**Product**
A CNC gantry that cuts steel plate with a plasma torch and an oxy-fuel torch.

**Who needs it and why**
- Steel fabricators and vessel shops that send plate out for cutting and grind weld edges by hand.
- They want sheets cut and bevelled in one setting, by one operator.
- Middle price: more than a straight-cutting table, far less than a shipyard line.
- 20 machines a year.

**Work**
- Plate of 1 to 80 mm, up to 3,000 x 1,500 mm, set down by crane.
- Both torches reach the whole sheet.
- Plasma bevels up to 45 degrees in any direction. Flame cuts square.
- 500 mm/s along and across the sheet.
- Positions within 0.2 mm and repeats within 0.1 mm.

**Site**
- Existing concrete slab, up to 6 mm out of level; no pit.
- Floor area of 6 x 5 m, including all travel.
- Nothing higher than 2.2 m.
- 400 V three-phase, 9 kW, besides the plasma source.
- Sparks, metal dust and spatter all day.

**Must fit**
- Plasma torch with a 50 mm barrel. Its 28 mm lead may not roll tighter than 140 mm as the machine travels, and pulls with about 2 kg.
- Flame torch with a 32 mm barrel and three hoses.
- The 200 A plasma source stands apart.

**Safety and health**
- Stop buttons at both ends of the machine, stop category 1 of EN 60204-1.
- From full speed the machine stops within 100 mm.
- Fume is drawn off wherever the torch cuts, and filtered on the machine; the building has no duct.

**Upkeep**
- Worn plate supports, filters and dust come out without dismantling the machine.

The designer's answer:

**What the brief loads**

The heaviest sheet weighs 3.0 x 1.5 x 0.08 x 7,850 = 2,830 kg. With a third more for the crane setting it down, that is 37 kN. The cutting forces are almost nothing, so the rest of the machine is sized by its own moving weight, for which I allow 3,000 kg, and by accuracy.

**Plate on its own table, gantry on floor rails**

Rails on the table's edges would save floor, but every plate set down would jolt them. A moving table would shift 2.8 t of plate and need twice its length. So the table stands alone and the gantry runs on floor tracks 4,360 mm apart.

Fifteen slats, 8 x 120 mm, stand in four combs 770 mm apart. If the plate lands on one slat, 37,000 / 2,970 x 770² / 8 = 923 N m, or 48 MPa. On each comb it then bears with 37,000 x 770 / 2,970 = 9.6 kN on 8 x 10 mm, or 120 MPa; S235 yields at 235. The slats simply lift out.

Each track is a 180 x 100 x 8 box section with a ground C45 rail, running on 550 mm behind along a lighter box. M16 studs level it by 9 mm up and 12 mm down. The table rests on the slab and follows its slope, so the torch must measure its height from the plate.

**A stiff beam, with the filter behind it**

The beam is a welded box of 8 mm S235 plate, 500 deep and 375 high. With I of at least 2.6 x 10⁸ mm⁴, a 300 kg carriage bends it by 2,940 x 4,360³ / (48 x 210,000 x 2.6 x 10⁸) = 0.09 mm. A rolled 300 x 200 x 8 section would give 0.25 mm, and at a 45 degree bevel a height error becomes an equal width error.

The filter could ride above the carriage, but 1,495 mm of carriage plus about 750 mm of filter breaks the height limit. It stands behind instead, on its own 150 x 200 x 6 beam. That beam sags about 2 mm under 950 kg, and hardly any of this reaches the guides.

**Running along the rails**

Each truck has two 160 mm wheels. I estimate a tonne on the worst one, or 5 kN on each of its two 6205 bearings, against 7.8 kN static rating. Only the left truck is guided, by four cam followers 1,625 mm apart lengthwise. The beam grows 1 mm over 20 K, so the right truck floats.

One motor would be cheaper. But at only 1 m/s² it would load the followers with 3,000 x 2.18 / 1.625 = 4 kN. Both sides therefore get a 1.5 kW servo, a 15:1 reducer and a 30-tooth, module 2 pinion. Each side gives 4.8 x 15 x 0.94 / 0.030 = 2.26 kN rated, and 500 mm/s needs 2,390 of the motor's 3,000 rpm.

Springs seat each pinion in its rack. At the 4.0 kN peak the teeth push apart with 4.0 x tan 20° = 1.46 kN. Collars let the pinion back off 2 mm, half the working depth, so it cannot jump a tooth.

**Across and up**

A 32 mm ball screw 3.3 m long would whirl near 400 rpm, while 500 mm/s at 10 mm lead needs 3,000. The carriage therefore also uses a rack: 2.4 x 10 x 0.94 / 0.020 = 1.13 kN for 300 kg. It runs on size 30 profile rails.

The plasma lift is short, so there a 16 x 5 screw works. A 400 W motor gives about 1.4 kN, against some 250 N of slide. The flame torch has a bought lifter.

**Keeping the tip still in a bevel**

A wrist 300 mm above the tip would swing the tip 212 mm at 45 degrees, and three tonnes of gantry would have to correct it. I make both bevel axes meet at the tip instead. The swivel axis rises 23 degrees, and a double parallelogram tilts the torch about a line through the tip.

On the sloping axis, 50 degrees of swivel leans the torch 45.8 degrees. Tilt gives its 45 degrees directly. The arm's nose is stepped from 30 to 18 mm on its outer side; at full swivel it then stays about 4 mm above the tip, and unstepped it would drop below it. The lower link's end comes nearer still, to 3 mm above.

The tilting parts, nearly 7 kg at a mean 0.14 m, need 6.5 N m at 45 degrees. The lead adds 2 x 9.81 x 0.305 = 6 N m. The tilt gearmotor gives 14 rated and 28 peak. Swivel needs about 14 N m by the same reckoning, and its actuator gives 24.

Links are 6061 aluminium, the arm 7075, and the pivots preloaded bearing pairs. A brass crash frame hangs on two magnets and should part at about 100 N.

**Fume**

A sectioned downdraught table draws best, but needs dampers and a large fixed duct. Here two 700 mm hoods travel with the torch and draw along the channels between the slats. At 20 m/s, the two 125 mm ducts carry about 1,600 m³/h to six 10 m² cartridges. A 3 kW fan draws the air through, and air pulses clean one cartridge at a time.

**Leads, power and stopping**

The floor chain bends at 150 mm and the cross chain at 160 mm. Gas hoses and torch lead stay outside console and beam; motor cables run inside.

A stop ramps the motors down at once, and cuts power and closes the spring brakes after 0.5 s. With 4 kN on each side, 3,000 kg stops from 500 mm/s in 47 mm. Past each end of travel, two buffers rated 400 J each share 0.5 x 3,000 x 0.5² = 375 J, with the drives off.

**Making twenty a year**

Twenty machines pay for no tooling. Plate is laser cut, the 20 mm pieces plasma cut, bars and tubes are sawn, and the frames are welded in S235. Truck tops and beam feet are welded in 2 mm proud, stress relieved, then milled so that all four wheels bear. Guide seats are ground after welding. The bevel head's arm, links and clamps are milled. Racks, guides, reducers, servos and torches are bought.

**Assembly and service**

Tracks are anchored and levelled first, then come table, trucks and beam. Rear beam, fan, filter and console follow, then the carriage with the bevel head, and last the cables. Gearmotors leave through windows in the trucks. Filter cartridges lift out under latched lids once their blow nozzles are unscrewed, and three dust drawers pull out behind.

**Check against the brief**

- Plate of 3,000 x 1,500 x 80: met for size and load. The raised plasma tip clears it by 165 mm. Setting a full sheet straight down by crane: missed at one corner, as told below.
- Cutting 1 to 80 mm: to be tested.
- Whole sheet, plasma: met. The tip passes the table by 80 mm at each side, 232 in front and 18 behind.
- Whole sheet, flame: missed. The torch stands beside and behind the plasma head, and leaves 147 mm at the left and 62 mm at the front uncut. The carriage must travel 160 mm further left, and the gantry 75 mm further forward on longer tracks, within 4.6 m of floor. That narrows the gap between carriage and console to 530 - 160 = 370 mm, where a body needs 500, so a safety edge must run across the console's side at waist height, wired like a stop button. At 3 kN the 300 kg carriage stops in 0.5² / (2 x 10) = 12.5 mm, and 50 ms of reaction add 25, so the edge must give more than 38. How tracks, stops, switches, cable chain and edge suit this travel has still to be worked out.
- 45 degree bevel in any direction: just missed. Straight ahead, back and sideways the geometry gives 45 degrees. With the torch's top leaning sideways and partly toward the beam, the 50 degrees of swivel end it about 0.2 degrees short. Elsewhere the control holds the two axes together to 45 degrees of lean. The swivel must turn 50.5 degrees: √(sin² 23° + cos² 50.5° x cos² 23°) = 0.704, or 45.3 degrees at worst. The lower link's end then comes within 2 mm of the tip's height, and the linkage's room inside the crash frame has still to be worked out.
- 500 mm/s: met on both axes, each at 2,390 of its motor's 3,000 rpm.
- 0.2 and 0.1 mm: to be tested. I estimate 0.2 to 0.3 mm of sag at the tip, changing by 0.1 over the bevel range; the steady part is measured on each machine and calibrated out.
- Slab 6 mm out of level: met for the tracks, by studs that give 9 mm up and 12 down.
- Floor area: met, 5.4 x under 4.6 m with the longer tracks. Height: met, 1.95 m at the beacon.
- 9 kW: to be tested; the ratings add up to about 8.3 kW before losses. These must be added up first, and if they pass the 0.7 kW left, the control must limit how hard the drives accelerate together.
- Torch lead: met in both chains. Missed below the boom: there its free loop turns 70 degrees over 137 mm, a radius of 137 / (2 x sin 35°) = 119 mm. A saddle of at least 140 mm radius must replace the balancer's ring, and its room and the loop's path at full bevel must be drawn before release.
- Stop within 100 mm: 47 mm plus reaction time, to be tested. Buttons at both ends, on the console and the right truck: met. Stop category 1: met, as the ramp takes 0.19 s and power is cut after 0.5.
- Fume: missed. The hoods stand 60 mm off the table, and a cut in the middle is 1.5 m from either. I expect less capture there than from a downdraught table, and the 0.7 kW left of the 9 would give the 3 kW fan only ∛(3.7 / 3) = 1.07 times the air. So the left hood must blow part of the fan's clean exhaust along the channels to the right one, which then draws alone through a wider duct. The branch from the fan's outlet, its damper and the wider duct have still to be worked out, and smoke let off in the middle must show whether it gets there.
- Torch barrels: met, by bores of 50 and 32 mm. Plasma source: met, it stands apart and its leads enter at the floor box.
- Sparks and dust: missed. The flexible fume hoses are TPU and come before the spark baffles, where sparks can burn through them. They must become steel bends, since hoods and filter ride together on the gantry. How the bends are divided, sealed on the ducts and fitted between hoods and filter has still to be worked out.
- Upkeep: met, as slats and cartridges lift out and the dust drawers pull out.
- Price: not costed. Parts and hours must be priced before release.

Two risks remain. With the gantry parked behind, the crash frame still overhangs one table corner by 63 x 153 mm, so a full sheet must be slid in under it. To free the corner, the carriage must park at the end of the longer travel: there the frame stands 160 - 63 = 97 mm outside the table, and the boom 160 - 103 = 57 mm, but a swinging sheet can still strike them. Removable guide posts at that corner must keep it off, and are not designed yet. And beyond the table's sides only the control keeps both torches above the hoods: it must let neither tip lower than 400 mm from the floor, 18 mm above them, a limit still to be programmed and tried at both sides. The flame torch's height probe hangs 3 mm lower than its tip, and clears them by 15.

The model that follows has none of the changes that are still to be worked out, and cannot be released without them.

design.py (build123d, millimetres) builds the pieces and their assembly, and ends with product, the parts list, where each made piece names the folder of its shop programs. Its other words: bodies: what moves as one, the first standing still; joins: how the copies of a body hold; joints: a tree, each at 0 in the pose drawn; lifts_off: kept on by its weight, or free to be pulled out; stops: copies that meet at the end of a range; loops: pins that close a linkage; couples: gears, screws, belts and cables; springs: their two ends; cables: drawn only; order: each copy with the way it comes from, and how far; show: about six seconds of the product at work; stands: false if it is held, hung or bolted down; mounted: what a wall, door or bench holds; carries: the load of its use; yearly: how many are made in a year; spec: the ratings, loads, sizes and flows of such a product; drives: what moves each axis; tools: tool points with their payload; unit: two parts of one bought reducer or screw; tolerances: datums, sizes and fits that matter, by piece. Part 1 of 8:

FILE: design.py
import math
from functools import cache

from build123d import *

#
# Floor-rail plasma and flame cutting gantry. x runs along the beam from midway between the rails,
# y along the rails from the beam's face, z up from the floor.

UP, DOWN, RIGHT, LEFT, BACK, FRONT = (0, 0, 1), (0, 0, -1), (1, 0, 0), (-1, 0, 0), (0, 1, 0), (0, -1, 0)
CUT = Mode.SUBTRACT

# Metric screws: pitch, clearance hole, socket head, key, hexagon across flats, nut height
PITCH = {3: 0.5, 4: 0.7, 5: 0.8, 6: 1, 8: 1.25, 10: 1.5, 12: 1.75, 16: 2}
CLEAR = {3: 3.4, 4: 4.5, 5: 5.5, 6: 6.6, 8: 9, 10: 11, 12: 13.5, 16: 17.5}
HEAD = {3: 5.5, 4: 7, 5: 8.5, 6: 10, 8: 13, 10: 16, 12: 18, 16: 24}
KEY = {3: 2.5, 4: 3, 5: 4, 6: 5, 8: 6, 10: 8, 12: 10, 16: 14}
FLATS = {5: 8, 6: 10, 8: 13, 12: 18, 16: 24}
NUT = {5: 4.7, 6: 5.2, 8: 6.8, 12: 10.8, 16: 14.8}
BUTTON = {5: (9.5, 2.75, 3), 6: (10.5, 3.3, 4)}  # button head: diameter, height, key
WASHER = {6: (6.4, 12, 1.6), 8: (8.4, 16, 1.6), 12: (13, 24, 2.5)}  # bore, outside, thickness
NUT_FLANGE, STUD_FLANGE = {6: 14.2}, {6: 7.5}  # DIN 6923, ISO 13918
STUD_HOLE = {d: flange + 0.5 for d, flange in STUD_FLANGE.items()}
WELD_NUT = {5: (9, 4.2), 6: (10, 5)}  # DIN 928: side, height
CLINCH_HOLE, CLINCH_NUT = 8.7, (11, 4, 0.9)  # self-clinching nut M6: body, its height, and the shank's
GRIND = 0.2  # taken off a ground face
JOINT_STOCK = 2  # truck tops and beam feet are welded in this far proud, then milled flush, so that all four wheels bear
EDGE_BREAK = 0.3  # ground by hand on cut sheet and sawn bar that is too big to tumble


def corners(a, b, x=0, y=0):
    """Four points, a by b apart, round (x, y)."""
    return [(x + i * a / 2, y + j * b / 2) for i in (-1, 1) for j in (-1, 1)]


def row(count, pitch, middle=0):
    """Evenly spaced places about a middle."""
    return [middle + (k - (count - 1) / 2) * pitch for k in range(count)]


def ring(count, circle, start=45):
    """Points on a bolt circle."""
    turns = [math.radians(start + 360 * k / count) for k in range(count)]
    return [(circle / 2 * math.cos(a), circle / 2 * math.sin(a)) for a in turns]


def level(points, z):
    return [(x, y, z) for x, y in points]


X_RANGE, Y_RANGE, Z_RANGE, FLAME_RANGE, SWIVEL_RANGE, TILT_RANGE = [-380, 1370], [-1900, 1260], [-60, 190], [-200, 50], [-50, 50], [-45, 45]
Y_DRIVE_X = 508

# Tracks: drawn about the rail's centre line, x outward; the left bearer is the right one turned round
RAIL_X, TRACK_Y, TRACK_LENGTH = 2180, 645, 3000
BEARER_W, BEARER_H, BEARER_WALL, BEARER_OFFSET, BEARER_Z = 180, 100, 8, 25, 67
BEARER_TOP = BEARER_Z + BEARER_H
RAIL_W, RAIL_H = 50 - 2 * GRIND, 40 - GRIND  # 50 x 40 bar, ground on three faces
RAIL_TOP = BEARER_TOP + RAIL_H
RAIL_SCREWS = [(0, y) for y in row(8, 375)]  # M10 from inside the bearer
BRACE_LENGTH, BRACE_SLOPE, CAP_T = 177.2, 25, 6
# Behind each bearer the rail runs on along a lighter one, so that the rear wheels follow the torch to the table's end
RUN_OUT_W, RUN_OUT_LENGTH, RUN_OUT_SCREWS, RUN_OUT_FOOT = 100, 550, row(2, 250), (-55, 1985)
RUN_OUT_U, RUN_OUT_Y = BEARER_OFFSET - (BEARER_W - RUN_OUT_W) / 2, (TRACK_LENGTH + CAP_T + RUN_OUT_LENGTH) / 2
RAIL_ENDS = (-TRACK_LENGTH / 2, TRACK_LENGTH / 2 + RUN_OUT_LENGTH)
FEET = row(4, 970)
FOOT_T, END_FOOT, END_FOOT_OFFSET, MID_FOOT = 10, (500, 300), 80, (285, 130)
END_ANCHORS, MID_ANCHORS = corners(430, 245, 0, -END_FOOT_OFFSET), [(-70, 0), (70, 0)]
SADDLE, STUDS = (285, 80, 15), [(-120, 0), (120, 0)]
FOOT_EARTH, EARTH_WASHER = (-120, 48), (8.4, 15, 1.6)
STOP_BAR, STOP_T, STOP_SCREWS = (120, 30), 15, [(-12, 187), (12, 187)]

# Buffers: diameter, length, stud, its length, stroke. On both tracks a striker under the truck meets one just past each end of the travel
BUFFER, Y_BUFFER, BUFFER_GAP = (80, 80, 12, 35, 56), (50, 50, 10, 28, 25), 5
BUFFER_U, BUFFER_Z, BUFFER_BAR = -135, 137, 80
STRIKER, STRIKER_Y = (80, 80, 8, 250), 996
BUFFER_REACH = STRIKER[1] / 2 + BUFFER_GAP + BUFFER[1]
BUFFER_BLOCK_LENGTH = BEARER_OFFSET - BEARER_W / 2 - BUFFER_U + BUFFER_BAR / 2

# Racks: module 2, 20 degrees, 24 x 24
MODULE, PRESSURE_ANGLE, RACK_SIZE, RACK_HOLE = 2, 20, 24, 8
RACK_BACK, X_RACK_TEETH, X_RACK_SCREWS = 25, 476, row(12, 250)

# Cutting table
TABLE_X, TABLE_W, TABLE_FRONT, TABLE_H = 150, 3000, -670, 250
TABLE_LENGTH, TABLE_WALL, TABLE_FLOOR = 1500, 8, 10  # for a plate of 3,000 x 1,500
SLAT, SLAT_TOP, SLATS = (2970, 8, 120), 375, row(15, 100, 100)
COMBS, COMB_T, COMB_TOP, COMB_FINGER = row(4, 770, TABLE_X), 10, 330, 12
DRAIN = (60, 45)  # y, z
TABLE_EARTH, WORK_BOSS_AT, WORK_BOSS, WORK_LUG = (760, 225), (700, 200), (40, 25), (24, 4, 14, 50)
WORK, WORK_AT = (2130, 1000, 15), (355, -55)

# End trucks: drawn about the rail's centre line, u outward
TRUCK_INNER, TRUCK_LOW, TRUCK_TOP, TRUCK_REAR = -95, 230, 555, 1280
TRUCK_OUTER, TRUCK_FRONT = {1: 230, -1: 320}, {1: 8, -1: -425}  # 1 right, -1 left
TRUCK_WALL, TRUCK_TOP_T, BAY, CHEEK_T, CHEEK_GAP = 12, 20 - JOINT_STOCK, 266, 15, 64
TRUCK_WINDOW = {1: (185, 675, 298, 530), -1: (540, 880, 298, 520)}
WHEEL_D, WHEEL_W, WHEEL_SETBACK, AXLE_D = 160, 50, 165, 25
WHEEL_Z = RAIL_TOP + WHEEL_D / 2
BEARING_D, BEARING_W, BEARING_LAND = 52, 15, 33.6  # 6205
WHEEL_SEAT, AXLE_FIT, SEAT_RADIUS = BEARING_D - 0.025, AXLE_D - 0.01, 0.6  # the turning rings are tight, N6; the standing ones slip on, g5
SPACER_D, SPACER_W = 32, 6.8
AXLE_HEAD, AXLE_LENGTH, AXLE_KEEPER = (54, 6), CHEEK_GAP + 2 * CHEEK_T + 2, (0, 20)  # the keeper screw stops the axle turning and walking out
ROLLER_D, ROLLER_W, ROLLER_STUD, ROLLER_BLOCK, ROLLER_SETBACK = 32, 14, 15, (140, 50, 12), 40
ROLLERS = [(s * (RAIL_W + ROLLER_D) / 2, 0) for s in (-1, 1)]
SKIRT_Z, WIPER, WIPER_SCREWS = 210, (58, 50, 6), [(-16, 243), (16, 243)]
STOP_BUTTON = (870, 505)  # y, z on the right truck
CONSOLE_SIDE_SCREWS = [(y, 455) for y in row(3, 155, -217)] + [(y, 545) for y in row(2, 310, -217)]
TRUCK_PLUGS = [(y, 314) for y in row(2, 32, 50)]  # spare tapped holes, shut by screws
CONDUIT_D, CONDUIT_X, CONDUIT_Y, CONDUIT_Z = 16, 2365, 820, 745  # from the beam down to the right stop button
SILL_SCREWS, TRUCK_EARTH = [(-2455, y) for y in row(4, 380, 400)], (-2200, -180)
TRUCK_CABLE_WAYS = {1: ([(2245, 345)], 70), -1: ([(-2330, 915)], 110)}

# Sprung drive mounts, the same on X and Y: origin on the pinion's axis under the shelf, x away from the rack
X_DRIVE_Y, SHELF_Z, SHELF_T, SHELF_LENGTH, SHELF_OPENING = {1: 600, -1: 690}, 260, 15, 260, (-71, 76, -72, 92)
MOTOR_COVER, MOTOR_COVER_AT = (195, 212, 3), (2.5, 10)  # the gearmotor rises into this opening, and leaves by the truck's window
MOTOR_COVER_SCREWS = corners(MOTOR_COVER[0] - 20, MOTOR_COVER[1] - 20, *MOTOR_COVER_AT)
DRIVE_PLATE, SUPPORT, SHAFT_Z, SHAFT_Y, SHAFT_D = (140, 230, 30), (25, 230, 50), -35, 92, 16
SPRING_LENGTH, SPRING_FREE, SPRING_D, SPRING_WIRE, BUSH = 45, 55.5, 28, 4.5, (18, 20)
BACK_OFF = 2  # half the teeth's working depth, so that a pinion can't ride out of its rack under the brake
SHAFT_COLLAR, SHAFT_SEAT = SPRING_D - 2 * SPRING_WIRE - 0.6, SHAFT_D + 0.035  # s6
MESH_RANGE, MESH_SCREW, MESH_FOLLOW = 3, 40, 1.5  # the springs seat the pinion in its rack; the screw stands back, and holds the plate once it is off the rack
SHAFT_END = SPRING_LENGTH + DRIVE_PLATE[0] + MESH_RANGE + SUPPORT[0]
SUPPORTS = [-(DRIVE_PLATE[0] + SUPPORT[0]) / 2 - MESH_RANGE, (DRIVE_PLATE[0] + SUPPORT[0]) / 2 + SPRING_LENGTH]
SUPPORT_SCREWS = [(x, y) for x in SUPPORTS for y in (-50, 50)]
REDUCER_Z, REDUCER_FLANGE, PINION_W, HUB_H = DRIVE_PLATE[2] - SUPPORT[2], 18, 24, 14
# low: the pinion's lower face, which runs clear of the bearer or the beam's welded roof
X_GEAR = dict(teeth=30, shaft=32, key=(10, 8), hub=50, flange=115, pilot=110, circle=130, bolt=8, height=115, motor=130, length=170, ratio=15, low=-90)
Y_GEAR = dict(teeth=20, shaft=20, key=(6, 6), hub=34, flange=90, pilot=80, circle=100, bolt=6, height=85, motor=80, length=130, ratio=10, low=-88)
X_PINION_U = RACK_BACK + RACK_SIZE - MODULE + X_GEAR["teeth"] * MODULE / 2

# Limit and home switches, M18 x 1, flush, standing clear of the rail's flank: each sees a steel cam over the last 60 of either end
SWITCH_D, SWITCH_LENGTH, SWITCH_PLUG, SWITCH_NUT, SWITCH_GAP = 18, 90, 10, (24, 4), 4
CAM, CAM_U, CAM_LEAD = (80, 20), -52, 60
SWITCH_AT, SWITCH_RISE = (CAM_U - X_PINION_U, -SHELF_LENGTH / 2 - 5), CAM[1] + SWITCH_GAP

# Beam
BEAM_END, BEAM_DEPTH, BEAM_TOP, SEAT_TOP = 2410, 500, 930, 932
BEAM_SPAN, LEG_X = RAIL_X + TRUCK_INNER, 480  # the front plates are butt-welded at LEG_X
BEAM_WALL, BEAM_FLANGE, BEAM_FOOT_T, SEAT = 8, 8, 20 - JOINT_STOCK, 50
SEAT_STOCK = 0.5  # ground off the seats of the guide rails and their blocks once beam and carriage are welded
BEAM_ROOF = SEAT_TOP - SEAT + SEAT_STOCK
DIAPHRAGMS = row(8, (2 * BEAM_SPAN - BEAM_FLANGE) / 7)
# the inner pair of each row stands clear of the right truck's bulkhead and its weld
BEAM_BOLTS = [(BEAM_SPAN + u, y) for u in (45, 280) for apart in (140, 318) for y in row(2, apart, BEAM_DEPTH / 2)]
BEAM_DOWELS = [(BEAM_SPAN + 160, y) for y in (90, 410)]
BEAM_CABLE_WAYS, BEAM_CABLE_WAY, BEAM_CABLE_Z = {1: 480, -1: -2250}, (220, 94, 20), 720  # in the rear plates
GUIDES = [BEAM_WALL + SEAT / 2, BEAM_DEPTH - BEAM_WALL - SEAT / 2]
GUIDE_30 = dict(w=28, h=26, waist=20.5, screw=8, hole=9, head=14, sink=12, top=42, gap=6, wide=90, body=58, flange=16, long=97.4, holes=(52, 72), tap=10)
Y_GUIDE_LENGTH, Y_GUIDE_SCREWS = 4500, row(57, 80)
DATUM_PIN, DATUM_RISE = (6, 16), 4  # each rail is pushed against a row of pins
DATUM_PINS = [(x, -(GUIDE_30["w"] + DATUM_PIN[0]) / 2) for x in row(12, 400)]
Y_RACK_Y, Y_RACK_TEETH, Y_RACK_SCREWS = 150, 636, row(16, 250)
Y_PINION_Y = Y_RACK_Y + RACK_SIZE - MODULE + Y_GEAR["teeth"] * MODULE / 2
Y_STOP, Y_STOP_SCREWS, Y_STOP_BUFFER = (100, 50, 80), [(0, 0), (32, 0)], 55
Y_STOPS = [Y_DRIVE_X + end + side * (SUPPORT[1] / 2 + BUFFER_GAP + Y_BUFFER[1] + Y_STOP[0] / 2) for side, end in zip((1, -1), Y_RANGE[::-1])]
Y_STOP_Y, Y_STOP_SINK = Y_PINION_Y + SUPPORTS[0], 18
TRAY, TRAY_X, TRAY_Z, TRAY_T = (2400, 330, 60), -620, 607, 3  # the chain lies along the beam, the hoses behind it

# Cable chains, along the beam and beside the left track
CHAIN_END, CHAIN_CHEEK, CHAIN_BASE, CHAIN_RISE, CHAIN_SCREWS = (50, 190, 40), 10, 4, 22, [(0, -58), (0, 58)]
BEAM_CHAIN_Y, BEAM_CHAIN_ENDS, BEAM_CHAIN_R = BEAM_DEPTH + 110, (-100, 380), 160
FLOOR_CHAIN_X, FLOOR_CHAIN_ENDS, FLOOR_CHAIN_R, CHAIN_ARM_T = -2620, (1290, 1240), 150, 8
CHAIN_ARM_Z = FOOT_T + 2 * (CHAIN_RISE + FLOOR_CHAIN_R)
CHAIN_SPARE = 30  # straight run that is left with the buffer pressed home; a bend moves half as far as its axis
FLOOR_LOOP = FLOOR_CHAIN_ENDS[1] + CHAIN_END[0] / 2 + (X_RANGE[1] + BUFFER_GAP + BUFFER[4]) / 2 + CHAIN_SPARE
CHAIN_LOOP = BEAM_CHAIN_ENDS[0] - CHAIN_END[0] / 2 - (Y_RANGE[1] + BUFFER_GAP + Y_BUFFER[4]) / 2 - CHAIN_SPARE

# Side hoods: drawn for the right one, u outward from the table's middle
HOOD_U, HOOD_FRONT, HOOD_REAR, HOOD_LOW, HOOD_TOP, HOOD_TIP, HOOD_SLANT = 1560, -760, -60, 216, 382, 40, 10
ARM, ARM_WALL, ARM_LENGTH, POSTS = 40, 3, 1090, (795, 980)
POST_PLATE, POST_PLATE_T = (1725, 1855, 10, 270), 8
POST_SCREWS = [(1835, 35), (1835, 130), (1745, 130), (1745, 245)]
DUCT_D, DUCT_U, DUCT_Z, DUCT_Y, DUCT_LENGTH = 125, 1642, 299, 90, 910
HANGER_SCREWS = [(DUCT_U + u, 582) for u in (-50, 50)]

# Rear beam
REAR_BEAM, REAR_BEAM_Y = (150, 200, 6), 1205
REAR_BEAM_TOP = TRUCK_TOP + REAR_BEAM[1]
REAR_BEAM_SCREWS = corners(210, 70, RAIL_X + 65, REAR_BEAM_Y)


def sided(points, side, middle=0):
    """Points of the right side, for either side."""
    return [(middle + side * x, y) for x, y in points]


def x_mount(side):
    """Where a truck's drive stands, seen from above."""
    return Pos(side * (RAIL_X + X_PINION_U), X_DRIVE_Y[side]) * Rot(0, 0, 90 - 90 * side)


def truck_ends(side):
    """Each end of a truck: its y, and the way toward the truck's middle."""
    return [(TRUCK_FRONT[side], 1), (TRUCK_REAR, -1)]


# Fume filter
FILTER_X, FILTER_W, FILTER_Y, FILTER_D, FILTER_TOP = 400, 2770, 1310, 620, 1533
FILTER_WALL, FILTER_FLOOR, TUBE_SHEET_Z, FILTER_BEARER = 3, 4, 1380, (80, 40, 4)
FILTER_Z = REAR_BEAM_TOP + FILTER_BEARER[1]
RIB, RIB_TOP, RIBS = (40, 20, 2), 1390, row(6, 396)
LIDS, LID, LID_OPENING = row(3, FILTER_W / 3), (FILTER_W / 3 - 2, FILTER_D + 10, 22), (860, 550)
GASKET_W, LID_GASKET, THICK_GASKET, SQUEEZED = 15, 6, 12, 2 / 3  # foam, drawn at its free thickness in the middle of its gap
LID_Z, SEAL_GAP = FILTER_TOP + FILTER_WALL + LID_GASKET * SQUEEZED, THICK_GASKET * SQUEEZED
HANDLES, HANDLE, LATCHES, LATCH_SCREWS = (-280, 280), (90, 34, 10), [lid + x for lid in LIDS for x in (-339, 339)], (1462, 1478)
CARTRIDGES, CARTRIDGE = [lid + x for lid in LIDS for x in (-220, 220)], (300, 500)
CARTRIDGE_FLANGE, CARTRIDGE_SCREWS = (350, 8), ring(3, 326, -90)  # suction would lift a loose cartridge
FILTER_BEARERS = [CARTRIDGES[k] for k in (0, 2, 3, 5)]
FILTER_SCREWS, INLETS = (-285, 285), [(-1310, 236), (1310, 236)]
INLET_PIPE, BAFFLE, BAFFLE_H = 300, (1130, 162), 480  # the fume rises in a corner, and turns down under a baffle that drops its sparks
DRAWER, DRAWER_T, RUNNERS = (760, 608, 58), 2, row(2, 500)  # three dust drawers pull out at the back
DRAWER_Z, RUNNER_LENGTH = FILTER_Z + FILTER_FLOOR + RIB[1], FILTER_D - 2 * FILTER_WALL - 10
DOORS, DOOR, DOOR_Z, DOOR_FRAME, DOOR_OPENING = row(3, 860), (850, 146), DRAWER_Z + 31, 22, (770, 66)
DOOR_SCREWS = [(x, y) for x in row(3, (DOOR[0] - DOOR_FRAME) / 2) for y in row(2, DOOR[1] - DOOR_FRAME)]
BACK_RIB_Z = DOOR_Z + DOOR[1] / 2 + 7
# Pulse cleaning: a header tank behind the filter, with a valve and a nozzle for each cartridge
TANK, TANK_Z, TANK_PAD, TANK_FOOT_T, TANK_VALVE_H = (140, 2500), 1230, (40, 220, 12), 8, 60
TANK_SCREWS, TANK_Y = [(0, z) for z in row(2, 180)], FILTER_D / 2 + RIB[1] + TANK_PAD[2] + TANK_FOOT_T + TANK[0] / 2
AIR_BOSS, AIR_BOSS_Z, ELBOW_REACH, ELBOW_TAIL = (32, 32), 1500, 47, 45
NOZZLE_D, NOZZLE_WALL, NOZZLE_BEND, NOZZLE_DROP, NOZZLE_THREAD, NOZZLE_ENGAGED = 20, 2.5, 50, 70, 18, 12
NOZZLE_REACH = FILTER_D / 2 + NOZZLE_ENGAGED
REGULATOR_STUDS = [(y, 1290) for y in (215, 255)]

# Fan, on its stand left of the filter
FAN_X, STAND, STAND_LEG, STAND_TOP, STAND_T = -1434, (682, 620), 60, 1133, 15
LEGS = corners(STAND[0] - STAND_LEG, STAND[1] - STAND_LEG)
SCROLL_R, STACK_X, STACK_R, SCROLL_H, FAN_COVER_T = 260, -308, 110, 132, 6
STACK_TURN = -17  # the casing's outlet lies this far round toward the back
STACK_AT = tuple((Rot(0, 0, STACK_TURN) * Pos(STACK_X, 0)).position)[:2]
FAN_COVER_Z = STAND_TOP + STAND_T + SCROLL_H
FAN_POSTS, INLET_D, INLET_H = [(-275, -190), (-170, 275), (275, -190), (275, 190)], 273, 60
# Y outlet: a neck and two branches of one diameter, each rolled from sheet and welded on its mitres
STACK_D, STACK_T, FORK_H, FORK_ANGLE, BRANCH_LENGTH, ROOT_GAP = 200, 2, 107, 28, 200, 0.2
INLET_FLANGE, INLET_SCREWS = (360, 6), ring(8, 320, 22.5)
IMPELLER_D, TONGUE, TONGUE_AT = 400, (72, 3), 198  # the tongue stands this many degrees round, just past the outlet
# the outlet's grille has narrow slots wherever the wheel is within a finger's reach (ISO 13857), and wide ones beyond
GRILLE_BAR, GRILLE_NARROW, GRILLE_WIDE, GRILLE_SPLIT = 6, 8, 20, -4
GRILLE_BARS = [GRILLE_SPLIT + k * (GRILLE_BAR + (GRILLE_NARROW if k > 0 else GRILLE_WIDE)) for k in range(-3, 8)]
FAN_DUCT_LEFT, FAN_DUCT_W, FAN_DUCT_H = -146, 300, (104, 164)
FAN_DUCT_RIGHT, FAN_DUCT_Z = FILTER_X - FILTER_W / 2 - FAN_X - SEAL_GAP - 3, FAN_COVER_Z + FAN_COVER_T + INLET_H
OUTLET, OUTLET_Z = (FAN_DUCT_W - 20, 112), 1446  # from the filter's clean side
FAN_SHAFT, FAN_SHAFT_LENGTH, FAN_KEY, FAN_HUB, FAN_WASHER = 28, 60, (8, 7, 40), (56, 62), (40, 4)
FAN_MOTOR_SCREWS = ring(4, 215)  # IEC 100, flange B5

# Console
CONSOLE_LEFT, CONSOLE_RIGHT, CONSOLE_T, CONSOLE_REAR, CONSOLE_TOP = -2570, -BEAM_SPAN, 3, 1115, 1545
CONSOLE_FOOT, CONSOLE_KNEE, CONSOLE_BROW = (-436, 333), (-436, 715), (-314, 1238)
CONSOLE_NOTCH = (-3, 778, 1003)
CONSOLE_INSIDE = (CONSOLE_LEFT + CONSOLE_T, CONSOLE_RIGHT)
CONSOLE_SLOPE = math.degrees(math.atan2(CONSOLE_BROW[1] - CONSOLE_KNEE[1], CONSOLE_BROW[0] - CONSOLE_KNEE[0]))
SLOPE = Pos(0, *CONSOLE_KNEE) * Rot(CONSOLE_SLOPE, 0, 0)  # x across, y up the slope, z outward
SIDE_PLATE, SIDE_PLATE_AT = (130, 224, 2), (1020, 1366)
MAINS_FILTER, MAINS_FILTER_SCREWS = (130, 220, 70), corners(108, 200, *SIDE_PLATE_AT)  # behind the side plate
SEAM_STRIP, SHELF_STEP = 20, (-250, 690)  # the shelf steps down behind the panel, and closes the cabinet
EARTH_BAR, EARTH_BAR_Z, GEAR_EARTH = (30, 10), 650, (900, 1230)
EARTH_BAR_FACE, EARTH_BAR_SCREWS = CONSOLE_RIGHT - EARTH_BAR[1], [(y, EARTH_BAR_Z) for y, _ in CONSOLE_SIDE_SCREWS[:3]]
EARTH_BAR_STUDS = [(y, EARTH_BAR_Z) for y in (-110, TRUCK_EARTH[1], -295)]  # supply, gantry, carriage
HATCH, HATCH_BAR, HATCH_T, HATCH_LAP, HATCH_GASKET = (-230, 1070, 600, 1500), (985, 1040), 2, 25, 3
HATCH_SCREWS = [(y, z) for y in row(5, 331, 420) for z in (588, 1022, 1512)] + corners(1324, 462, 420, 1036)
HATCH_X, HATCH_EARTH = CONSOLE_LEFT - HATCH_GASKET * SQUEEZED, (940, 1230)
SUPPLY_WAY, SHELF_WAY, FAN_WAY = (-2534, 1020), (-2330, 1010), (-2200, 860)
SILL_OPENING, SHELF_CABLE_WAY, SILL_T = (50, 170, 20), (340, 130, 20), 6
# where each cable passes the shelf's entry plate, and its diameter
ENTRIES = {
    "supply": (-2450, 1000, 16), "gas valves": (-2450, 1045, 6), "earth": (-2172, 1040, 6), "fan": (-2210, 1062, 11), "pulse timer": (-2190, 1062, 6),
    "right power": (-2230, 1038, 12), "right encoder": (-2205, 1038, 9), "right stop": (-2255, 1038, 5), "right switch": (-2275, 1038, 5),
    "left power": (-2314, 975, 12), "left encoder": (-2346, 975, 9), "left switch": (-2292, 975, 5),
    "carriage": (-2238, 1010, 10), "tilt": (-2226, 985, 12), "Y": (-2213, 1010, 12), "Z": (-2200, 985, 11), "swivel": (-2188, 1010, 10)}
GROMMET, MAST_GROMMET = (55, 48, 62), (12, 8, 16)  # hole, bore, flange
PANEL_AT, PANEL, PANEL_T = (-2384, 270), (322, 516), 4
PANEL_SCREWS = [(x, y) for x in (-151, 151) for y in (-247, 0, 247)]
SCREEN, SCREEN_AT, DISK_SLOTS = (196, 136), (-30, 128), [(-62, 222), (62, 222)]
KEY_SIZE, TOUCH_PAD = (20, 15), (-104, 44, -46, 18)
KEYS = ([(x, 40) for x in row(7, 27, -30)] + [(x, y) for x in (98, 124) for y in row(7, 33, 84)] + [(x, y) for x in row(5, 27, -20) for y in (-72, -99, -126)]
        + [(x, y) for x in (84, 112) for y in (-99, -126)] + [(x, y) for x in row(8, 32) for y in (-166, -191, -216)])
KEYPAD_SCREWS, SCREEN_SCREWS = [(-125, 20), (-125, -60), (125, -55), (128, -146)], corners(180, 152, *SCREEN_AT)
PANEL_STOP_BUTTON, PENDANT_SOCKET, PENDANT_AT, KEY_SWITCH, MAIN_SWITCH = (-118, -118), (-2172, 462), (-2166, 318), (-2164, 1274), (-2330, 1300)
MAGNET, PENDANT_MAGNETS = (30, 5), [(0, -45), (0, 45)]
COOLER, COOLER_AT, MAST_AT, MAST = (390, 374, 300), (-2345, 10), (-2142, 262), (30, 330)
COOLER_SCREWS = [(-207, -120), (-207, 120), (-120, 199), (120, 199)]
GEAR_PLATE_X, GEAR_PLATE_T = -2125, 5
# switchgear on the gear plate: width, height, depth, and the (y, z) of each copy
SWITCHGEAR = {
    "X amplifier": ((80, 170, 180), [(860, 1375), (760, 1375)]), "Servo amplifier": ((50, 170, 150), [(y, 1375) for y in row(4, 70, 555)]),
    "CNC computer": ((260, 170, 90), [(230, 1375)]), "Power supply": ((110, 170, 50), [(-10, 1375)]), "Breaker block": ((140, 90, 75), [(850, 1120)]),
    "Motor protector": ((45, 90, 85), [(745, 1120)]), "Contactor": ((55, 90, 95), [(685, 1120), (620, 1120)]), "Safety relay": ((45, 90, 115), [(545, 1120)]),
    "Terminal strip": ((200, 60, 50), [(400, 1120)]), "Fuse block": ((60, 90, 60), [(250, 1120)]), "Lifter amplifier": ((70, 90, 40), [(-90, 1120)])}
SWITCHGEAR_SCREWS = [(y, z + s * (size[1] / 2 + 8)) for size, places in SWITCHGEAR.values() for y, z in places for s in (-1, 1)]
IO_BOARD, IO_BOARD_AT, BOARD_T, STANDOFF_H = (160, 100), (120, 1120), 1.6, 10
IO_BOARD_SCREWS = [(x, y) for x in row(3, IO_BOARD[0] / 2 - 5) for y in row(2, IO_BOARD[1] - 10)]

# Supplies, on the floor beside the left track: a closed box for the mains, and an open panel for the gases
FLOOR_BOX, FLOOR_BOX_AT, FLOOR_BOX_SCREWS, BOX_FOOT_END = (200, 300, 150), (FLOOR_CHAIN_X, 1050), corners(224, 240), 2750
BOX_ANCHORS, BOX_SIDE_GLANDS = [(0, -172), (0, 1120)], (960, 1005, 1040, 1130)  # work lead, and the earths of table and tracks
BOX_GLANDS = {"torch lead": (2, 38), "gas valves": (31, 16), "supply": (58, 30)}  # to the chain: from its middle, and diameter
GAS_PANEL, GAS_PANEL_AT, GAS_PANEL_SCREWS = (140, 300, 420), (-2850, 1120), [(-50, -130), (-50, 130), (50, -50), (50, 50)]
GAS_OUTLETS, GAS_LANES, GAS_OUTLET_LENGTH = row(4, 14, 109)[::-1], row(4, 14, -45), 10  # fuel, heating oxygen, cutting oxygen, air

# Carriage
DECK, DECK_T, DECK_TAIL = (354, 912, -20, 530), 15 - SEAT_STOCK, (445, 600, 710)
DECK_Z = SEAT_TOP + GUIDE_30["top"]
DECK_TOP = DECK_Z + DECK_T
Y_BLOCKS = [(x, y) for y in GUIDES for x in (420, 840)]
Y_BLOCK_SCREWS = [p for x, y in Y_BLOCKS for p in corners(*GUIDE_30["holes"], x, y)]
APRON, APRON_T, GUSSET_T, GUSSET_SCREWS = (354, 662, 745, 1262), 15 - GRIND, 12, [(20, 1200), (20, 1025), (330, 1015)]
APRON_FACE = DECK[2] - APRON_T
Y_SWITCH, DECK_EARTH, IGNITER, MANIFOLD = (690, 395), (625, 470), ((220, 110, 250), (510, 355)), ((170, 90, 120), (790, 240))
JUNCTION = ((70, 70, 50), (735, 450))
BOX_SCREWS = [(x + s * (size[0] / 2 + 9), y) for size, (x, y) in (IGNITER, MANIFOLD, JUNCTION) for s in (-1, 1)]
CONTACT_BOARD, CONTACT_BOARD_AT = (90, 60), (780, 360)
CONTACT_BOARD_SCREWS = corners(CONTACT_BOARD[0] - 10, CONTACT_BOARD[1] - 10)
CONTACT_BOARD_POSTS = corners(CONTACT_BOARD[0] - 10, CONTACT_BOARD[1] - 10, *CONTACT_BOARD_AT)

# Carriage covers and lead boom
COVER_T, COVER_FRONT, COVER_REAR, COVER_LOW, COVER_SILL, COVER_TOP = 2, -200, 500, 740, 995, 1495
COVER_SLOT, SLOT_STRIP_SCREWS, LEAD_WAY, STUB_AT, STUB = (385, 435, 1345), [(378, 945), (378, 1325)], (530, 1388), (552, 1458), (60, 60, 3, 45)
COVER_WAYS = [(630, 1430), (630, 1255)]
LIFTER_HATCH, LIFTER_HATCH_SCREWS = (62, 438, 1166, 1466), [(50, 1300), (50, 1478), (450, 1478), (450, 1154)]  # to the motors and the igniter
GAS_COVER = [(-180, 725), (-180, 1218), (558, 1218), (730, 1020)]  # front, top and back, in (y, z)
GAS_COVER_X, GAS_FRAME_T, HOSE_WAYS = (666, 765, 918), 6, [(800, -60), (790, 480)]
GAS_COVER_SCREWS = [(-160, z) for z in row(4, 146, 971)] + [(y, 1195) for y in (-60, 415, 535)] + [(60, 1105)]
NOSE, NOSE_Z, LASER_SCREWS = (802, -170, -78), (598, 626, 744), [(-124, 865), (-124, 890)]
BOOM, BOOM_X, BOOM_Z, BOOM_LENGTH, STRUT, STRUT_Z, STRUT_SLOPE, STRUT_LENGTH = 25, (378, 640), 1478, 400, 20, 1375, 15, 385
HANGER_X = 540

# Plasma lifter: drawn about the torch's centre plane
TIP = (470, -522, 430)
GUIDE_20 = dict(w=20, h=17.5, waist=14.6, screw=5, hole=6, head=9.5, sink=8.5, top=30, gap=4.6, wide=63, body=42, flange=10, long=77.5, holes=(40, 53), tap=6)
Z_RAILS, Z_RAIL_LENGTH, Z_RAIL_SCREWS, Z_BLOCKS = (-65, 65), 500, row(9, 60), (845, 995)
Z_RAIL_Z = APRON[2] + Z_RAIL_LENGTH / 2
RISER, SLIDE_T, SLIDE_HALF, SLIDE_FOOT_HALF, SLIDE_Z = (65, 220, 20), 12, 102, 92, (506, 800, 1040)
SLIDE_BACK = APRON_FACE - GUIDE_20["top"] - RISER[2]
Z_BLOCK_SCREWS = [p for x in Z_RAILS for z in Z_BLOCKS for p in corners(*GUIDE_20["holes"][::-1], x, z)]
SCREW_Y, SCREW_SHOULDER, SCREW_THREAD, LEAD, NUT_Z = APRON_FACE - 25, 1180, 320, 5, 965
SCREW_BEARING_SCREWS = corners(46, 13, 0, SCREW_SHOULDER + 12.5)  # BK12
NUT_SCREWS, NUT_BRACKET_T, NUT_BRACKET_SCREWS = ring(4, 38), 20, (-23, 23)
Z_MOTOR, Z_MOTOR_PLATE_T, Z_MOTOR_PLATE_SCREWS = dict(size=60, length=150, shaft=14, pilot=50, circle=70), 15, (-48, 48)
CLIP_SCREWS, CLIP_REACH, CLIP_RISE = [(-32, 750), (16, 750)], 14, 8  # hold the two motor cables of the bevel head
Z_STOPS = [(x, NUT_Z - NUT_BRACKET_T + Z_RANGE[0] - 2 - HEAD[10] / 2) for x in (-22, 22)]  # two screw heads keep the blocks on their rails
COUPLING_Z, COUPLING_LENGTH = SCREW_SHOULDER + 38, 42
GREASE_BLOCK, GREASE_AT, GREASE_SCREWS = (64, 20, 16), (-150, 675), [(-26, 0), (26, 0)]  # on the right cheek, below the cover

# Bevel head: a is measured from the tip along the swivel axis
SWIVEL_SLOPE, PIVOTS, TOP_LINK_Z, LOWER_LINK_Z = 23, (160, 230), 190, 100
LINK_T, LINK_W, UPRIGHT_T, UPRIGHT_W, UPRIGHT_FACE = 30, 32, 16, 24, -30  # stiff across, where the head's weight acts once it is swivelled
# each pivot: a pin pressed into the upright, and a preloaded pair of flanged ball bearings F6901 in the link
PIVOT_BEARING, PIVOT_FLANGE, PIVOT_LAND, PIVOT_PRELOAD = (12, 24, 6), (26.5, 1.5), 15.8, 0.02
PIVOT_SEAT, PIVOT_BORE, PIVOT_COLLAR, PIVOT_STUB = PIVOT_BEARING[1] - 0.02, PIVOT_BEARING[0], 1, UPRIGHT_T - 0.5
PIVOT_TIGHT, PIVOT_JOURNAL = PIVOT_BORE + 0.03, PIVOT_BORE - 0.005  # s6 in the upright, h5 in the bearings
PIVOT_WASHER = (6.4, 18, 1.6)  # ISO 7093
PIVOT_STACK = PIVOT_COLLAR + LINK_T + 2 * PIVOT_FLANGE[1]
PIVOT_SPACER, PIVOT_END = LINK_T - 2 * (PIVOT_BEARING[2] - PIVOT_FLANGE[1]) - PIVOT_PRELOAD, PIVOT_STACK - 0.3
UPRIGHT_X = UPRIGHT_FACE - UPRIGHT_T
LINK_X = UPRIGHT_X - PIVOT_COLLAR - PIVOT_FLANGE[1] - LINK_T
HUB_A, HUB_T, HUB_SCREWS, HUB_HALF, HUB_PAD = 285, 30, ring(4, 42), (27, 23), (-38, -2)  # the pad lies below the idler's swing
NECK_D, NECK_LENGTH, NECK_PILOT, FLANGE_RISE = 56, 63, (20, 5), 8
SWIVEL_PLATE_A, SWIVEL_PLATE_T, ACTUATOR_SCREWS = HUB_A + HUB_T + NECK_LENGTH + FLANGE_RISE, 12, ring(4, 80)
# the arm's nose is stepped on its outer side, so that at a 45 degree bevel it stays above the nozzle's tip
ARM_NOSE_R, ARM_NOSE_T, ARM_STEP, ARM_BACK, ARM_BELLY = 16, 18, 195, 18, -50
ARM_SCREWS, ARM_DOWELS = [[(s * a, sum(HUB_PAD) / 2 + s * 10) for s in (-1, 1)] for a in (8, -8)]  # about the middle of the hub's pad
DOWEL, ARM_DOWEL, CHEEK_DOWEL = 6, 40, 20
SWIVEL = Pos(*TIP) * Rot(SWIVEL_SLOPE, 0, 0)  # x across, y along the axis
SLIDE_CHEEK_T, CHEEK_SLIDE_SCREWS, CHEEK_PLATE_SCREWS, CHEEK_DOWELS, CARRIER_SCREWS = 10, (560, 700), (-20, 20), (-40, 40), (-126, -102)
# the slide is a closed block: cheeks, front and top. It rises inside the lifter cover
BLOCK_FRONT, BLOCK_TOP, BLOCK_T, BLOCK_FRONT_SCREWS, BLOCK_TOP_SCREWS = -189, 735, 3, (528, 576, 700, 724), (-165, -120)
NECK_Z = TIP[2] + (BLOCK_FRONT - BLOCK_T / 2 - TIP[1]) * math.tan(math.radians(SWIVEL_SLOPE))
NECK_WAY, TILT_CABLE_WAY, TILT_GROMMET = (NECK_D + 4, NECK_D + 9), (-46, 690), (18, 13, 24)
COVER_MOUTH = (TIP[0] + NECK_D / 2 + 5, 796)  # the neck rises into the slot's wide mouth
TILT_MOTOR, TILT_SCREWS, TILT_SHAFT, TILT_KEY, TILT_KEYWAY = (44, -25, 205), corners(28, 28), 14, (5, 5, 16), (3, 2.3)  # its depth in shaft and arm
TILT_SEAT, TILT_STANDOFF = TILT_KEY[2] + 1, 1
TORCH_D, CLAMP_T, CLAMPS, CLAMP_SCREWS, PROBE_AT, PROBE_D = 50, 15, (88, 262), (-22, -34), (-8, -50), 28
CLAMP_SLIT, CLAMP_EAR = 4, (38, 14)  # where the screw crosses the slit, and half the ear's width
PROBE_ROD, PROBE_BORE, PROBE_PISTON, PROBE_STROKE, PROBE_OUT, PROBE_PORT = 6, 16, 12, 100, 30, 8
# torch bracket: a side plate, a flat top that is the upper clamp, and a guard round the links' ends
BRACKET_FRONT, BRACKET_LEFT, BRACKET_REAR, BRACKET_LOW, BRACKET_SCREWS = -41, -90, 8, 80, (-28, 0)
GUARD_T, GUARD_LOW, GUARD_SCREWS = 2, (84, 146), (130, 235)  # its outer corner is cut away to clear the plate and the crash frame
SENSOR, SENSOR_T, SENSOR_Y, SENSOR_Z = (20, 80), 12, -29, 185
SENSOR_SCREWS = [(SENSOR_Y, z) for z in row(2, 50, SENSOR_Z)]
CRASH_FRAME, CRASH_Z, CRASH_D, CRASH_THREAD, CRASH_POSTS, CARRIER_T = (140, -690), 460, 6, 30, (-270, -112), 8
KEEPER, CRASH_MAGNET, CRASH_MAGNET_Y = (24, -164, -90, 4), (15, CARRIER_T), -152
CARRIER_X, CARRIER_TOP = SLIDE_FOOT_HALF + SLIDE_CHEEK_T / 2, SLIDE_Z[0] - KEEPER[3]

# Flame station
FLAME_APRON, LIFTER, RAM_AT, RAM, RAM_Z = (680, 762, 752, 1214), (690, 755, -165, 780, 1120), (722, -135), 40, (690, 1060)
LIFTER_SCREWS, LIFTER_EAR, LIFTER_PLUG = corners(62, 364, 721, 950), 8, (722, 1045)
RAM_SCREWS, HOLDER_T = [(-11, 0), (11, 0)], 15
FLAME_TOOLS = {"torch": ((-25, -93), 32), "sensor": ((-30, -137), 24), "pilot": ((23, -100), 10)}  # from the ram's centre


def on_axis(a, h=0):
    """(y, z) of a point a along the swivel axis and h above it."""
    return tuple((SWIVEL * Pos(0, a, h)).position)[1:]


# Standard fasteners: standard, thread, length
FASTENERS = {
    "Levelling stud": ("ROD", 16, 90), "Lower levelling nut": ("ISO4032", 16), "Upper levelling nut": ("ISO4032", 16),
    "Stud lock nut": ("ISO4032", 16), "Rail screw, thread lock": ("ISO4762", 10, 25), "X rack screw": ("ISO4762", 6, 25), "Rail stop screw": ("ISO4762", 8, 25),
    "Earth stud": ("ISO4762", 8, 10), "Work lead screw": ("ISO4017", 12, 25), "Work lead washer": ("ISO7089", 12), "Truck plug, thread lock": ("ISO7380", 6, 10),
    "Roller nut": ("ISO4035", 12, 1.5), "Axle keeper screw, thread lock": ("ISO4762", 6, 16), "Motor cover screw, thread lock": ("ISO7380", 6, 10),
    "Mesh screw": ("ISO4017", 8, MESH_SCREW), "Mesh lock nut": ("ISO4032", 8), "Tray nut": ("DIN928", 6),
    "Wiper screw": ("ISO4762", 6, 12), "Support screw": ("ISO4762", 10, 50), "X reducer screw": ("ISO4762", 8, 30),
    "X pinion set screw": ("ISO4026", 6, 8), "Beam bolt, thread lock": ("ISO4762", 16, 40), "Beam dowel": ("ISO2338", 12, 40),
    "Y guide screw": ("ISO4762", 8, 25), "Datum pin": ("ISO2338", *DATUM_PIN),
    "Y rack screw": ("ISO4762", 6, 25), "Y stop screw": ("ISO4762", 8, 70), "Rear beam screw, thread lock": ("ISO4762", 12, 20),
    "Chain screw": ("ISO7380", 6, 12),
    "Post screw": ("ISO4762", 8, 16), "Hanger screw, thread lock": ("ISO4762", 8, 16),
    "Filter screw, thread lock": ("ISO4762", 8, 12), "Filter washer": ("ISO7089", 8), "Latch screw, thread lock": ("ISO7380", 5, 8),
    "Cartridge screw, thread lock": ("ISO4762", 6, 16), "Regulator stud": ("ISO13918", 6, 12), "Regulator nut": ("DIN6923", 6),
    "Hatch nut": ("CLINCH", 6), "Cooler nut": ("CLINCH", 6), "Panel nut": ("DIN928", 5), "Impeller screw, thread lock": ("ISO4762", 10, 20),
    "Tank screw, thread lock": ("ISO4762", 8, 16), "Inlet screw, thread lock": ("ISO4017", 8, 12),
    "Door screw": ("ISO7380", 6, 10), "Fan motor screw": ("ISO4762", 12, 30), "Fan cover screw, thread lock": ("ISO4762", 10, 20),
    "Sill screw, thread lock": ("ISO4762", 8, 16), "Console screw, thread lock": ("ISO7380", 6, 10), "Earth bar screw": ("ISO7380", 6, 10),
    "Mains filter screw": ("ISO7380", 6, 12), "Hatch stud": ("ISO13918", 6, 12), "Hatch earth nut": ("DIN6923", 6),
    "Hatch screw": ("ISO7380", 6, 12), "Cooler screw, thread lock": ("ISO7380", 6, 12), "Panel screw": ("ISO7380", 5, 12), "Keypad screw": ("ISO4762", 4, 10),
    "Switchgear screw, nylon patch": ("ISO7380", 5, 8), "Board screw": ("ISO4762", 3, 6), "Floor box screw, thread lock": ("ISO4762", 6, 12),
    "Beacon set screw": ("ISO4026", 5, 6),
    "Y reducer screw": ("ISO4762", 6, 25), "Y pinion set screw": ("ISO4026", 6, 6), "Y block screw": ("ISO4762", 10, 30),
    "Deck screw, nylon patch": ("ISO4762", 6, 16),
    "Laser screw, thread lock": ("ISO7380", 5, 8), "Cover screw, thread lock": ("ISO7380", 6, 10), "Gas cover screw, thread lock": ("ISO7380", 6, 8),
    "Brush screw": ("ISO7380", 5, 12),
    "Brush nut": ("ISO4032", 5), "Cable clip screw": ("ISO4762", 5, 10),
    "Lifter hatch nut": ("DIN928", 5), "Lifter hatch screw, thread lock": ("ISO7380", 5, 8), "Z stop screw": ("ISO4762", 10, 12),
    "Z guide screw": ("ISO4762", 5, 20), "Z block screw": ("ISO4762", 6, 40), "Ball nut screw": ("ISO4762", 5, 20), "Nut bracket screw": ("ISO4762", 6, 25),
    "Screw bearing screw": ("ISO4762", 6, 45), "Z motor plate screw": ("ISO4762", 6, 25), "Z motor screw": ("ISO4762", 5, 20),
    "Coupling set screw": ("ISO4026", 4, 8),
    "Cheek screw": ("ISO4762", 6, 20), "Actuator screw": ("ISO4762", 5, 20), "Hub screw": ("ISO4762", 5, 100), "Arm screw": ("ISO4762", 6, 45),
    "Arm dowel": ("ISO2338", DOWEL, ARM_DOWEL), "Cheek dowel": ("ISO2338", DOWEL, CHEEK_DOWEL), "Pivot screw": ("ISO4762", 6, 16),
    "Tilt motor screw": ("ISO4762", 4, 20), "Tilt set screw": ("ISO4026", 6, 8), "Clamp screw": ("ISO4762", 5, 25),
    "Sensor screw": ("ISO4762", 5, 20), "Carrier screw": ("ISO7380", 5, 12), "Frame washer": ("ISO7089", 6), "Lower frame nut": ("ISO4032", 6),
    "Upper frame nut": ("ISO4032", 6), "Grease block screw": ("ISO4762", 5, 25), "Slide screw, thread lock": ("ISO7380", 5, 12),
    "Bracket screw": ("ISO7380", 5, 25), "Guard screw, thread lock": ("ISO7380", 5, 10),
    "Lifter screw": ("ISO4762", 6, 20), "Ram screw": ("ISO4762", 6, 25), "Holder set screw": ("ISO4026", 6, 10),
}


# ---------------------------------------------------------------- features


def span(x0, x1, y0, y1, r=0, mode=Mode.ADD):
    """A rectangle between limits, in the open sketch."""
    with Locations(((x0 + x1) / 2, (y0 + y1) / 2)):
        if r:
            RectangleRounded(abs(x1 - x0), abs(y1 - y0), r, mode=mode)
        else:
            Rectangle(abs(x1 - x0), abs(y1 - y0), mode=mode)


def outline(*points, mode=Mode.ADD):
    """A polygon, in the open sketch."""
    area = sum(a[0] * b[1] - b[0] * a[1] for a, b in zip(points, points[1:] + points[:1]))
    Polygon(*(points if area > 0 else points[::-1]), align=None, mode=mode)


def holes(points, d):
    """Round holes, in the open sketch."""
    with Locations(*points):
        Circle(d / 2, mode=CUT)


def box_section(w, h, wall):
    """A cold-formed hollow section (EN 10219), in the open sketch."""
    RectangleRounded(w, h, 2 * wall)
    RectangleRounded(w - 2 * wall, h - 2 * wall, wall, mode=CUT)


def folded(sketch, points, t, r):
    """The section of a bent sheet: one face follows the points, the metal lies to their left."""
    path = [Vector(p) for p in points]
    normals = [Vector(0, 0, 1).cross(b - a).normalized() for a, b in zip(path, path[1:])]
    pairs = list(zip(normals[:1] + normals, normals + normals[-1:]))
    inner = [p + (m + n) * (t / (1 + m.dot(n))) for p, (m, n) in zip(path, pairs)]
    outline(*[(p.X, p.Y) for p in path + inner[::-1]])
    for p, q, (m, n) in list(zip(path, inner, pairs))[1:-1]:
        for point, radius in zip((p, q), (r + t, r) if m.cross(n).Z > 0 else (r, r + t)):
            fillet(sketch.vertices().sort_by_distance(point)[0], radius)


def block(x0, x1, y0, y1, z0, z1, mode=Mode.ADD):
    """A box between limits, in the open part."""
    with Locations(((x0 + x1) / 2, (y0 + y1) / 2, (z0 + z1) / 2)):
        Box(abs(x1 - x0), abs(y1 - y0), abs(z1 - z0), mode=mode)


def bosses(points, way, d, length, mode=Mode.ADD):
    """Cylinders that start at the points and run one way, in the open part."""
    with Locations(*[Plane(p, z_dir=way).location for p in points]):
        Cylinder(d / 2, length, align=(Align.CENTER, Align.CENTER, Align.MIN), mode=mode)


def bores(points, way, d, depth):
    bosses(points, way, d, depth, CUT)


def cut_edges(sheet):
    """The edges of a flat or bent sheet's two sides, without small holes and openings."""
    meet, rest, edges = {}, list(sheet.faces()), []
    for face in rest:
        for edge in face.edges():
            meet.setdefault(edge, []).append(face)
    for _ in range(2):
        side = [max(rest, key=lambda f: f.area)]
        for face in side:
            for wire in face.wires():
                for edge in wire.edges():
                    beyond = next((f for f in meet[edge] if f != face), face)
                    if face.normal_at(edge @ 0.5).dot(beyond.normal_at(edge @ 0.5)) > 0.99:
                        side += [beyond] * (beyond not in side)
                    elif wire.length > 100 or wire == face.outer_wire():
                        edges.append(edge)
        rest = [face for face in rest if face not in side]
    return edges


def sawn_edges(bar):
    """The edges of a bar's two ends, and the rims of its larger holes."""
    box = bar.bounding_box()
    along = max((Axis.X, Axis.Y, Axis.Z), key=lambda axis: box.size.dot(axis.direction))
    ends = ShapeList(f for f in bar.faces().filter_by(GeomType.PLANE) if abs(f.normal_at().dot(along.direction)) > 0.1).sort_by(along)
    edges = [edge for end in (ends[0], ends[-1]) for wire in end.wires() if wire.length > 50 for edge in wire.edges()]
    return edges + [edge for edge in bar.edges() if edge.is_closed and edge.length > 50 and edge not in edges]


def deburred(edges):
    """Breaks the cut edges of a piece that is too big to tumble."""
    def finish(make):
        def finished():
            piece = make()
            with BuildPart() as part:
                add(piece)
                chamfer(edges(part.part), EDGE_BREAK)
            return part.part
        finished.as_cut = make
        return finished
    return finish

def tapped(points, way, size, depth):
    """Blind tapped holes, drilled three pitches deeper than their thread."""
    bores(points, way, size, depth)
    bores(points, way, round(size - PITCH[size], 1), depth + 3 * PITCH[size])


def turned(*profile, mode=Mode.ADD):
    """A profile of (radius, z) revolved about z, in the open part."""
    with BuildSketch(Plane.XZ) as section:
        outline(*profile)
    revolve(section.sketch, Axis.Z, mode=mode)


def hexagons(points, way, flats, length, mode=Mode.ADD):
    """Hexagonal prisms, in the open part."""
    with BuildSketch(*[Plane(p, z_dir=way) for p in points]) as section:
        RegularPolygon(flats / 2, 6, major_radius=False)
    extrude(section.sketch, length, dir=way, mode=mode)


# ---------------------------------------------------------------- standard parts


def plain_ring(bore, outside, length):
    with BuildPart() as part:
        turned((bore / 2, 0), (outside / 2, 0), (outside / 2, length), (bore / 2, length))
    return part.part


def edge_grommet(w, h, r, t):
    """Rubber channel round a cable opening; the plate's outer face is z = 0."""
    with BuildPart() as part:
        for z, deep, grow in ((2, 2, 5), (0, t, 0), (-t, 2, 5)):
            with BuildSketch(Plane.XY.offset(z)):
                RectangleRounded(w + 2 * grow, h + 2 * grow, r + grow)
                RectangleRounded(w - 4, h - 4, r - 2, mode=CUT)
            extrude(amount=-deep)
    return part.part


@cache
def make_fastener(standard, d, length=0):
    """Screws bear on z = 0 with the shank toward -z; nuts, washers, weld studs and dowels stand on z = 0."""
    r = d / 2
    tip = [(0, -length), (r - 0.4, -length), (r, 0.4 - length), (r, 0)]
    with BuildPart() as part:
        if standard == "ISO4762":
            turned(*tip, (HEAD[d] / 2, 0), (HEAD[d] / 2, 0.9 * d), (HEAD[d] / 2 - 0.1 * d, d), (0, d))
            hexagons([(0, 0, d)], DOWN, KEY[d], 0.55 * d, CUT)
        elif standard == "ISO7380":
            across, high, key = BUTTON[d]
            turned(*tip, (across / 2, 0), (across / 2, 0.15 * high), (0.4 * across, 0.6 * high), (0.2 * across, high), (0, high))
            hexagons([(0, 0, high)], DOWN, key, 0.6 * high, CUT)
        elif standard == "ISO4017":
            turned(*tip, (0, 0))
            hexagons([(0, 0, 0)], UP, FLATS[d], round(2 * d / 3, 1))
        elif standard in ("ISO4026", "ROD"):
            turned(*tip, (0, 0))
            if standard == "ISO4026":
                hexagons([(0, 0, 0)], DOWN, r, r, CUT)
        elif standard == "ISO7089":
            bore, outside, t = WASHER[d]
            turned((bore / 2, 0), (outside / 2, 0), (outside / 2, t), (bore / 2, t))
        elif standard == "ISO2338":
            turned((0, 0), (r - 1, 0), (r, 1), (r, length - 1), (r - 1, length), (0, length))
        elif standard == "ISO13918":
            turned((0, 0), (STUD_FLANGE[d] / 2, 0), (STUD_FLANGE[d] / 2, 1), (r, 1), (r, length - 0.5), (r - 0.5, length), (0, length))
        elif standard == "DIN6923":
            turned((0, 0), (NUT_FLANGE[d] / 2, 0), (NUT_FLANGE[d] / 2, 1.1), (r, 2.5), (0, 2.5))
            hexagons([(0, 0, 0)], UP, FLATS[d], d)
            bores([(0, 0, 0)], UP, d, d)
        elif standard == "CLINCH":
            body, high, shank = CLINCH_NUT
            turned((r, -shank), (CLINCH_HOLE / 2, -shank), (CLINCH_HOLE / 2, 0), (body / 2, 0), (body / 2, high), (r, high))
        elif standard == "DIN928":
            side, high = WELD_NUT[d]
            block(-side / 2, side / 2, -side / 2, side / 2, 0, high)
            bores([(0, 0, 0)], UP, d, high)
        else:
            high = NUT[d] if standard == "ISO4032" else r
            hexagons([(0, 0, 0)], UP, FLATS[d], high)
            bores([(0, 0, 0)], UP, d, high)
    return part.part


# ---------------------------------------------------------------- tracks


@deburred(cut_edges)
def make_end_foot():
    with BuildPart() as part:
        with BuildSketch():
            with Locations((0, -END_FOOT_OFFSET)):
                RectangleRounded(*END_FOOT, 4)
            holes(END_ANCHORS, CLEAR[16])
            holes(STUDS, 16)
        extrude(amount=FOOT_T)
    return part.part


@deburred(cut_edges)
def make_mid_foot():
    with BuildPart() as part:
        with BuildSketch():
            RectangleRounded(*MID_FOOT, 4)
            holes(MID_ANCHORS, CLEAR[16])
            holes([FOOT_EARTH], 8)
            holes(STUDS, 16)
        extrude(amount=FOOT_T)
    return part.part


def make_anchor_bolt():
    """Drawn down to the floor; the length in the concrete is left off."""
    with BuildPart() as part:
        turned((0, -FOOT_T), (8, -FOOT_T), (8, 0), (15, 0), (15, 3), (0, 3))
        hexagons([(0, 0, 3)], UP, FLATS[16], 10)
    return part.part


def make_earth_washer():
    """Its teeth bite into the bare steel; drawn as a plain ring."""
    return plain_ring(*EARTH_WASHER)


def make_saddle():
    length, width, t = SADDLE
    with BuildPart() as part:
        with BuildSketch():
            RectangleRounded(length, width, 4)
            holes(STUDS, 20)  # room to line the rail up
        extrude(amount=t)
    return part.part


@deburred(sawn_edges)
def make_bearer():
    with BuildPart() as part:
        with BuildSketch(Plane.XZ):
            with Locations((BEARER_OFFSET, BEARER_H / 2)):
                box_section(BEARER_W, BEARER_H, BEARER_WALL)
        extrude(amount=TRACK_LENGTH / 2, both=True)
        bores(level(RAIL_SCREWS, BEARER_H), DOWN, CLEAR[10], BEARER_WALL)
        bores(level(RAIL_SCREWS, 0), UP, 22, BEARER_WALL)  # the driver's way in
        bores([(RACK_BACK + RACK_HOLE, y, BEARER_H) for y in X_RACK_SCREWS], DOWN, 6, BEARER_WALL)
    return part.part
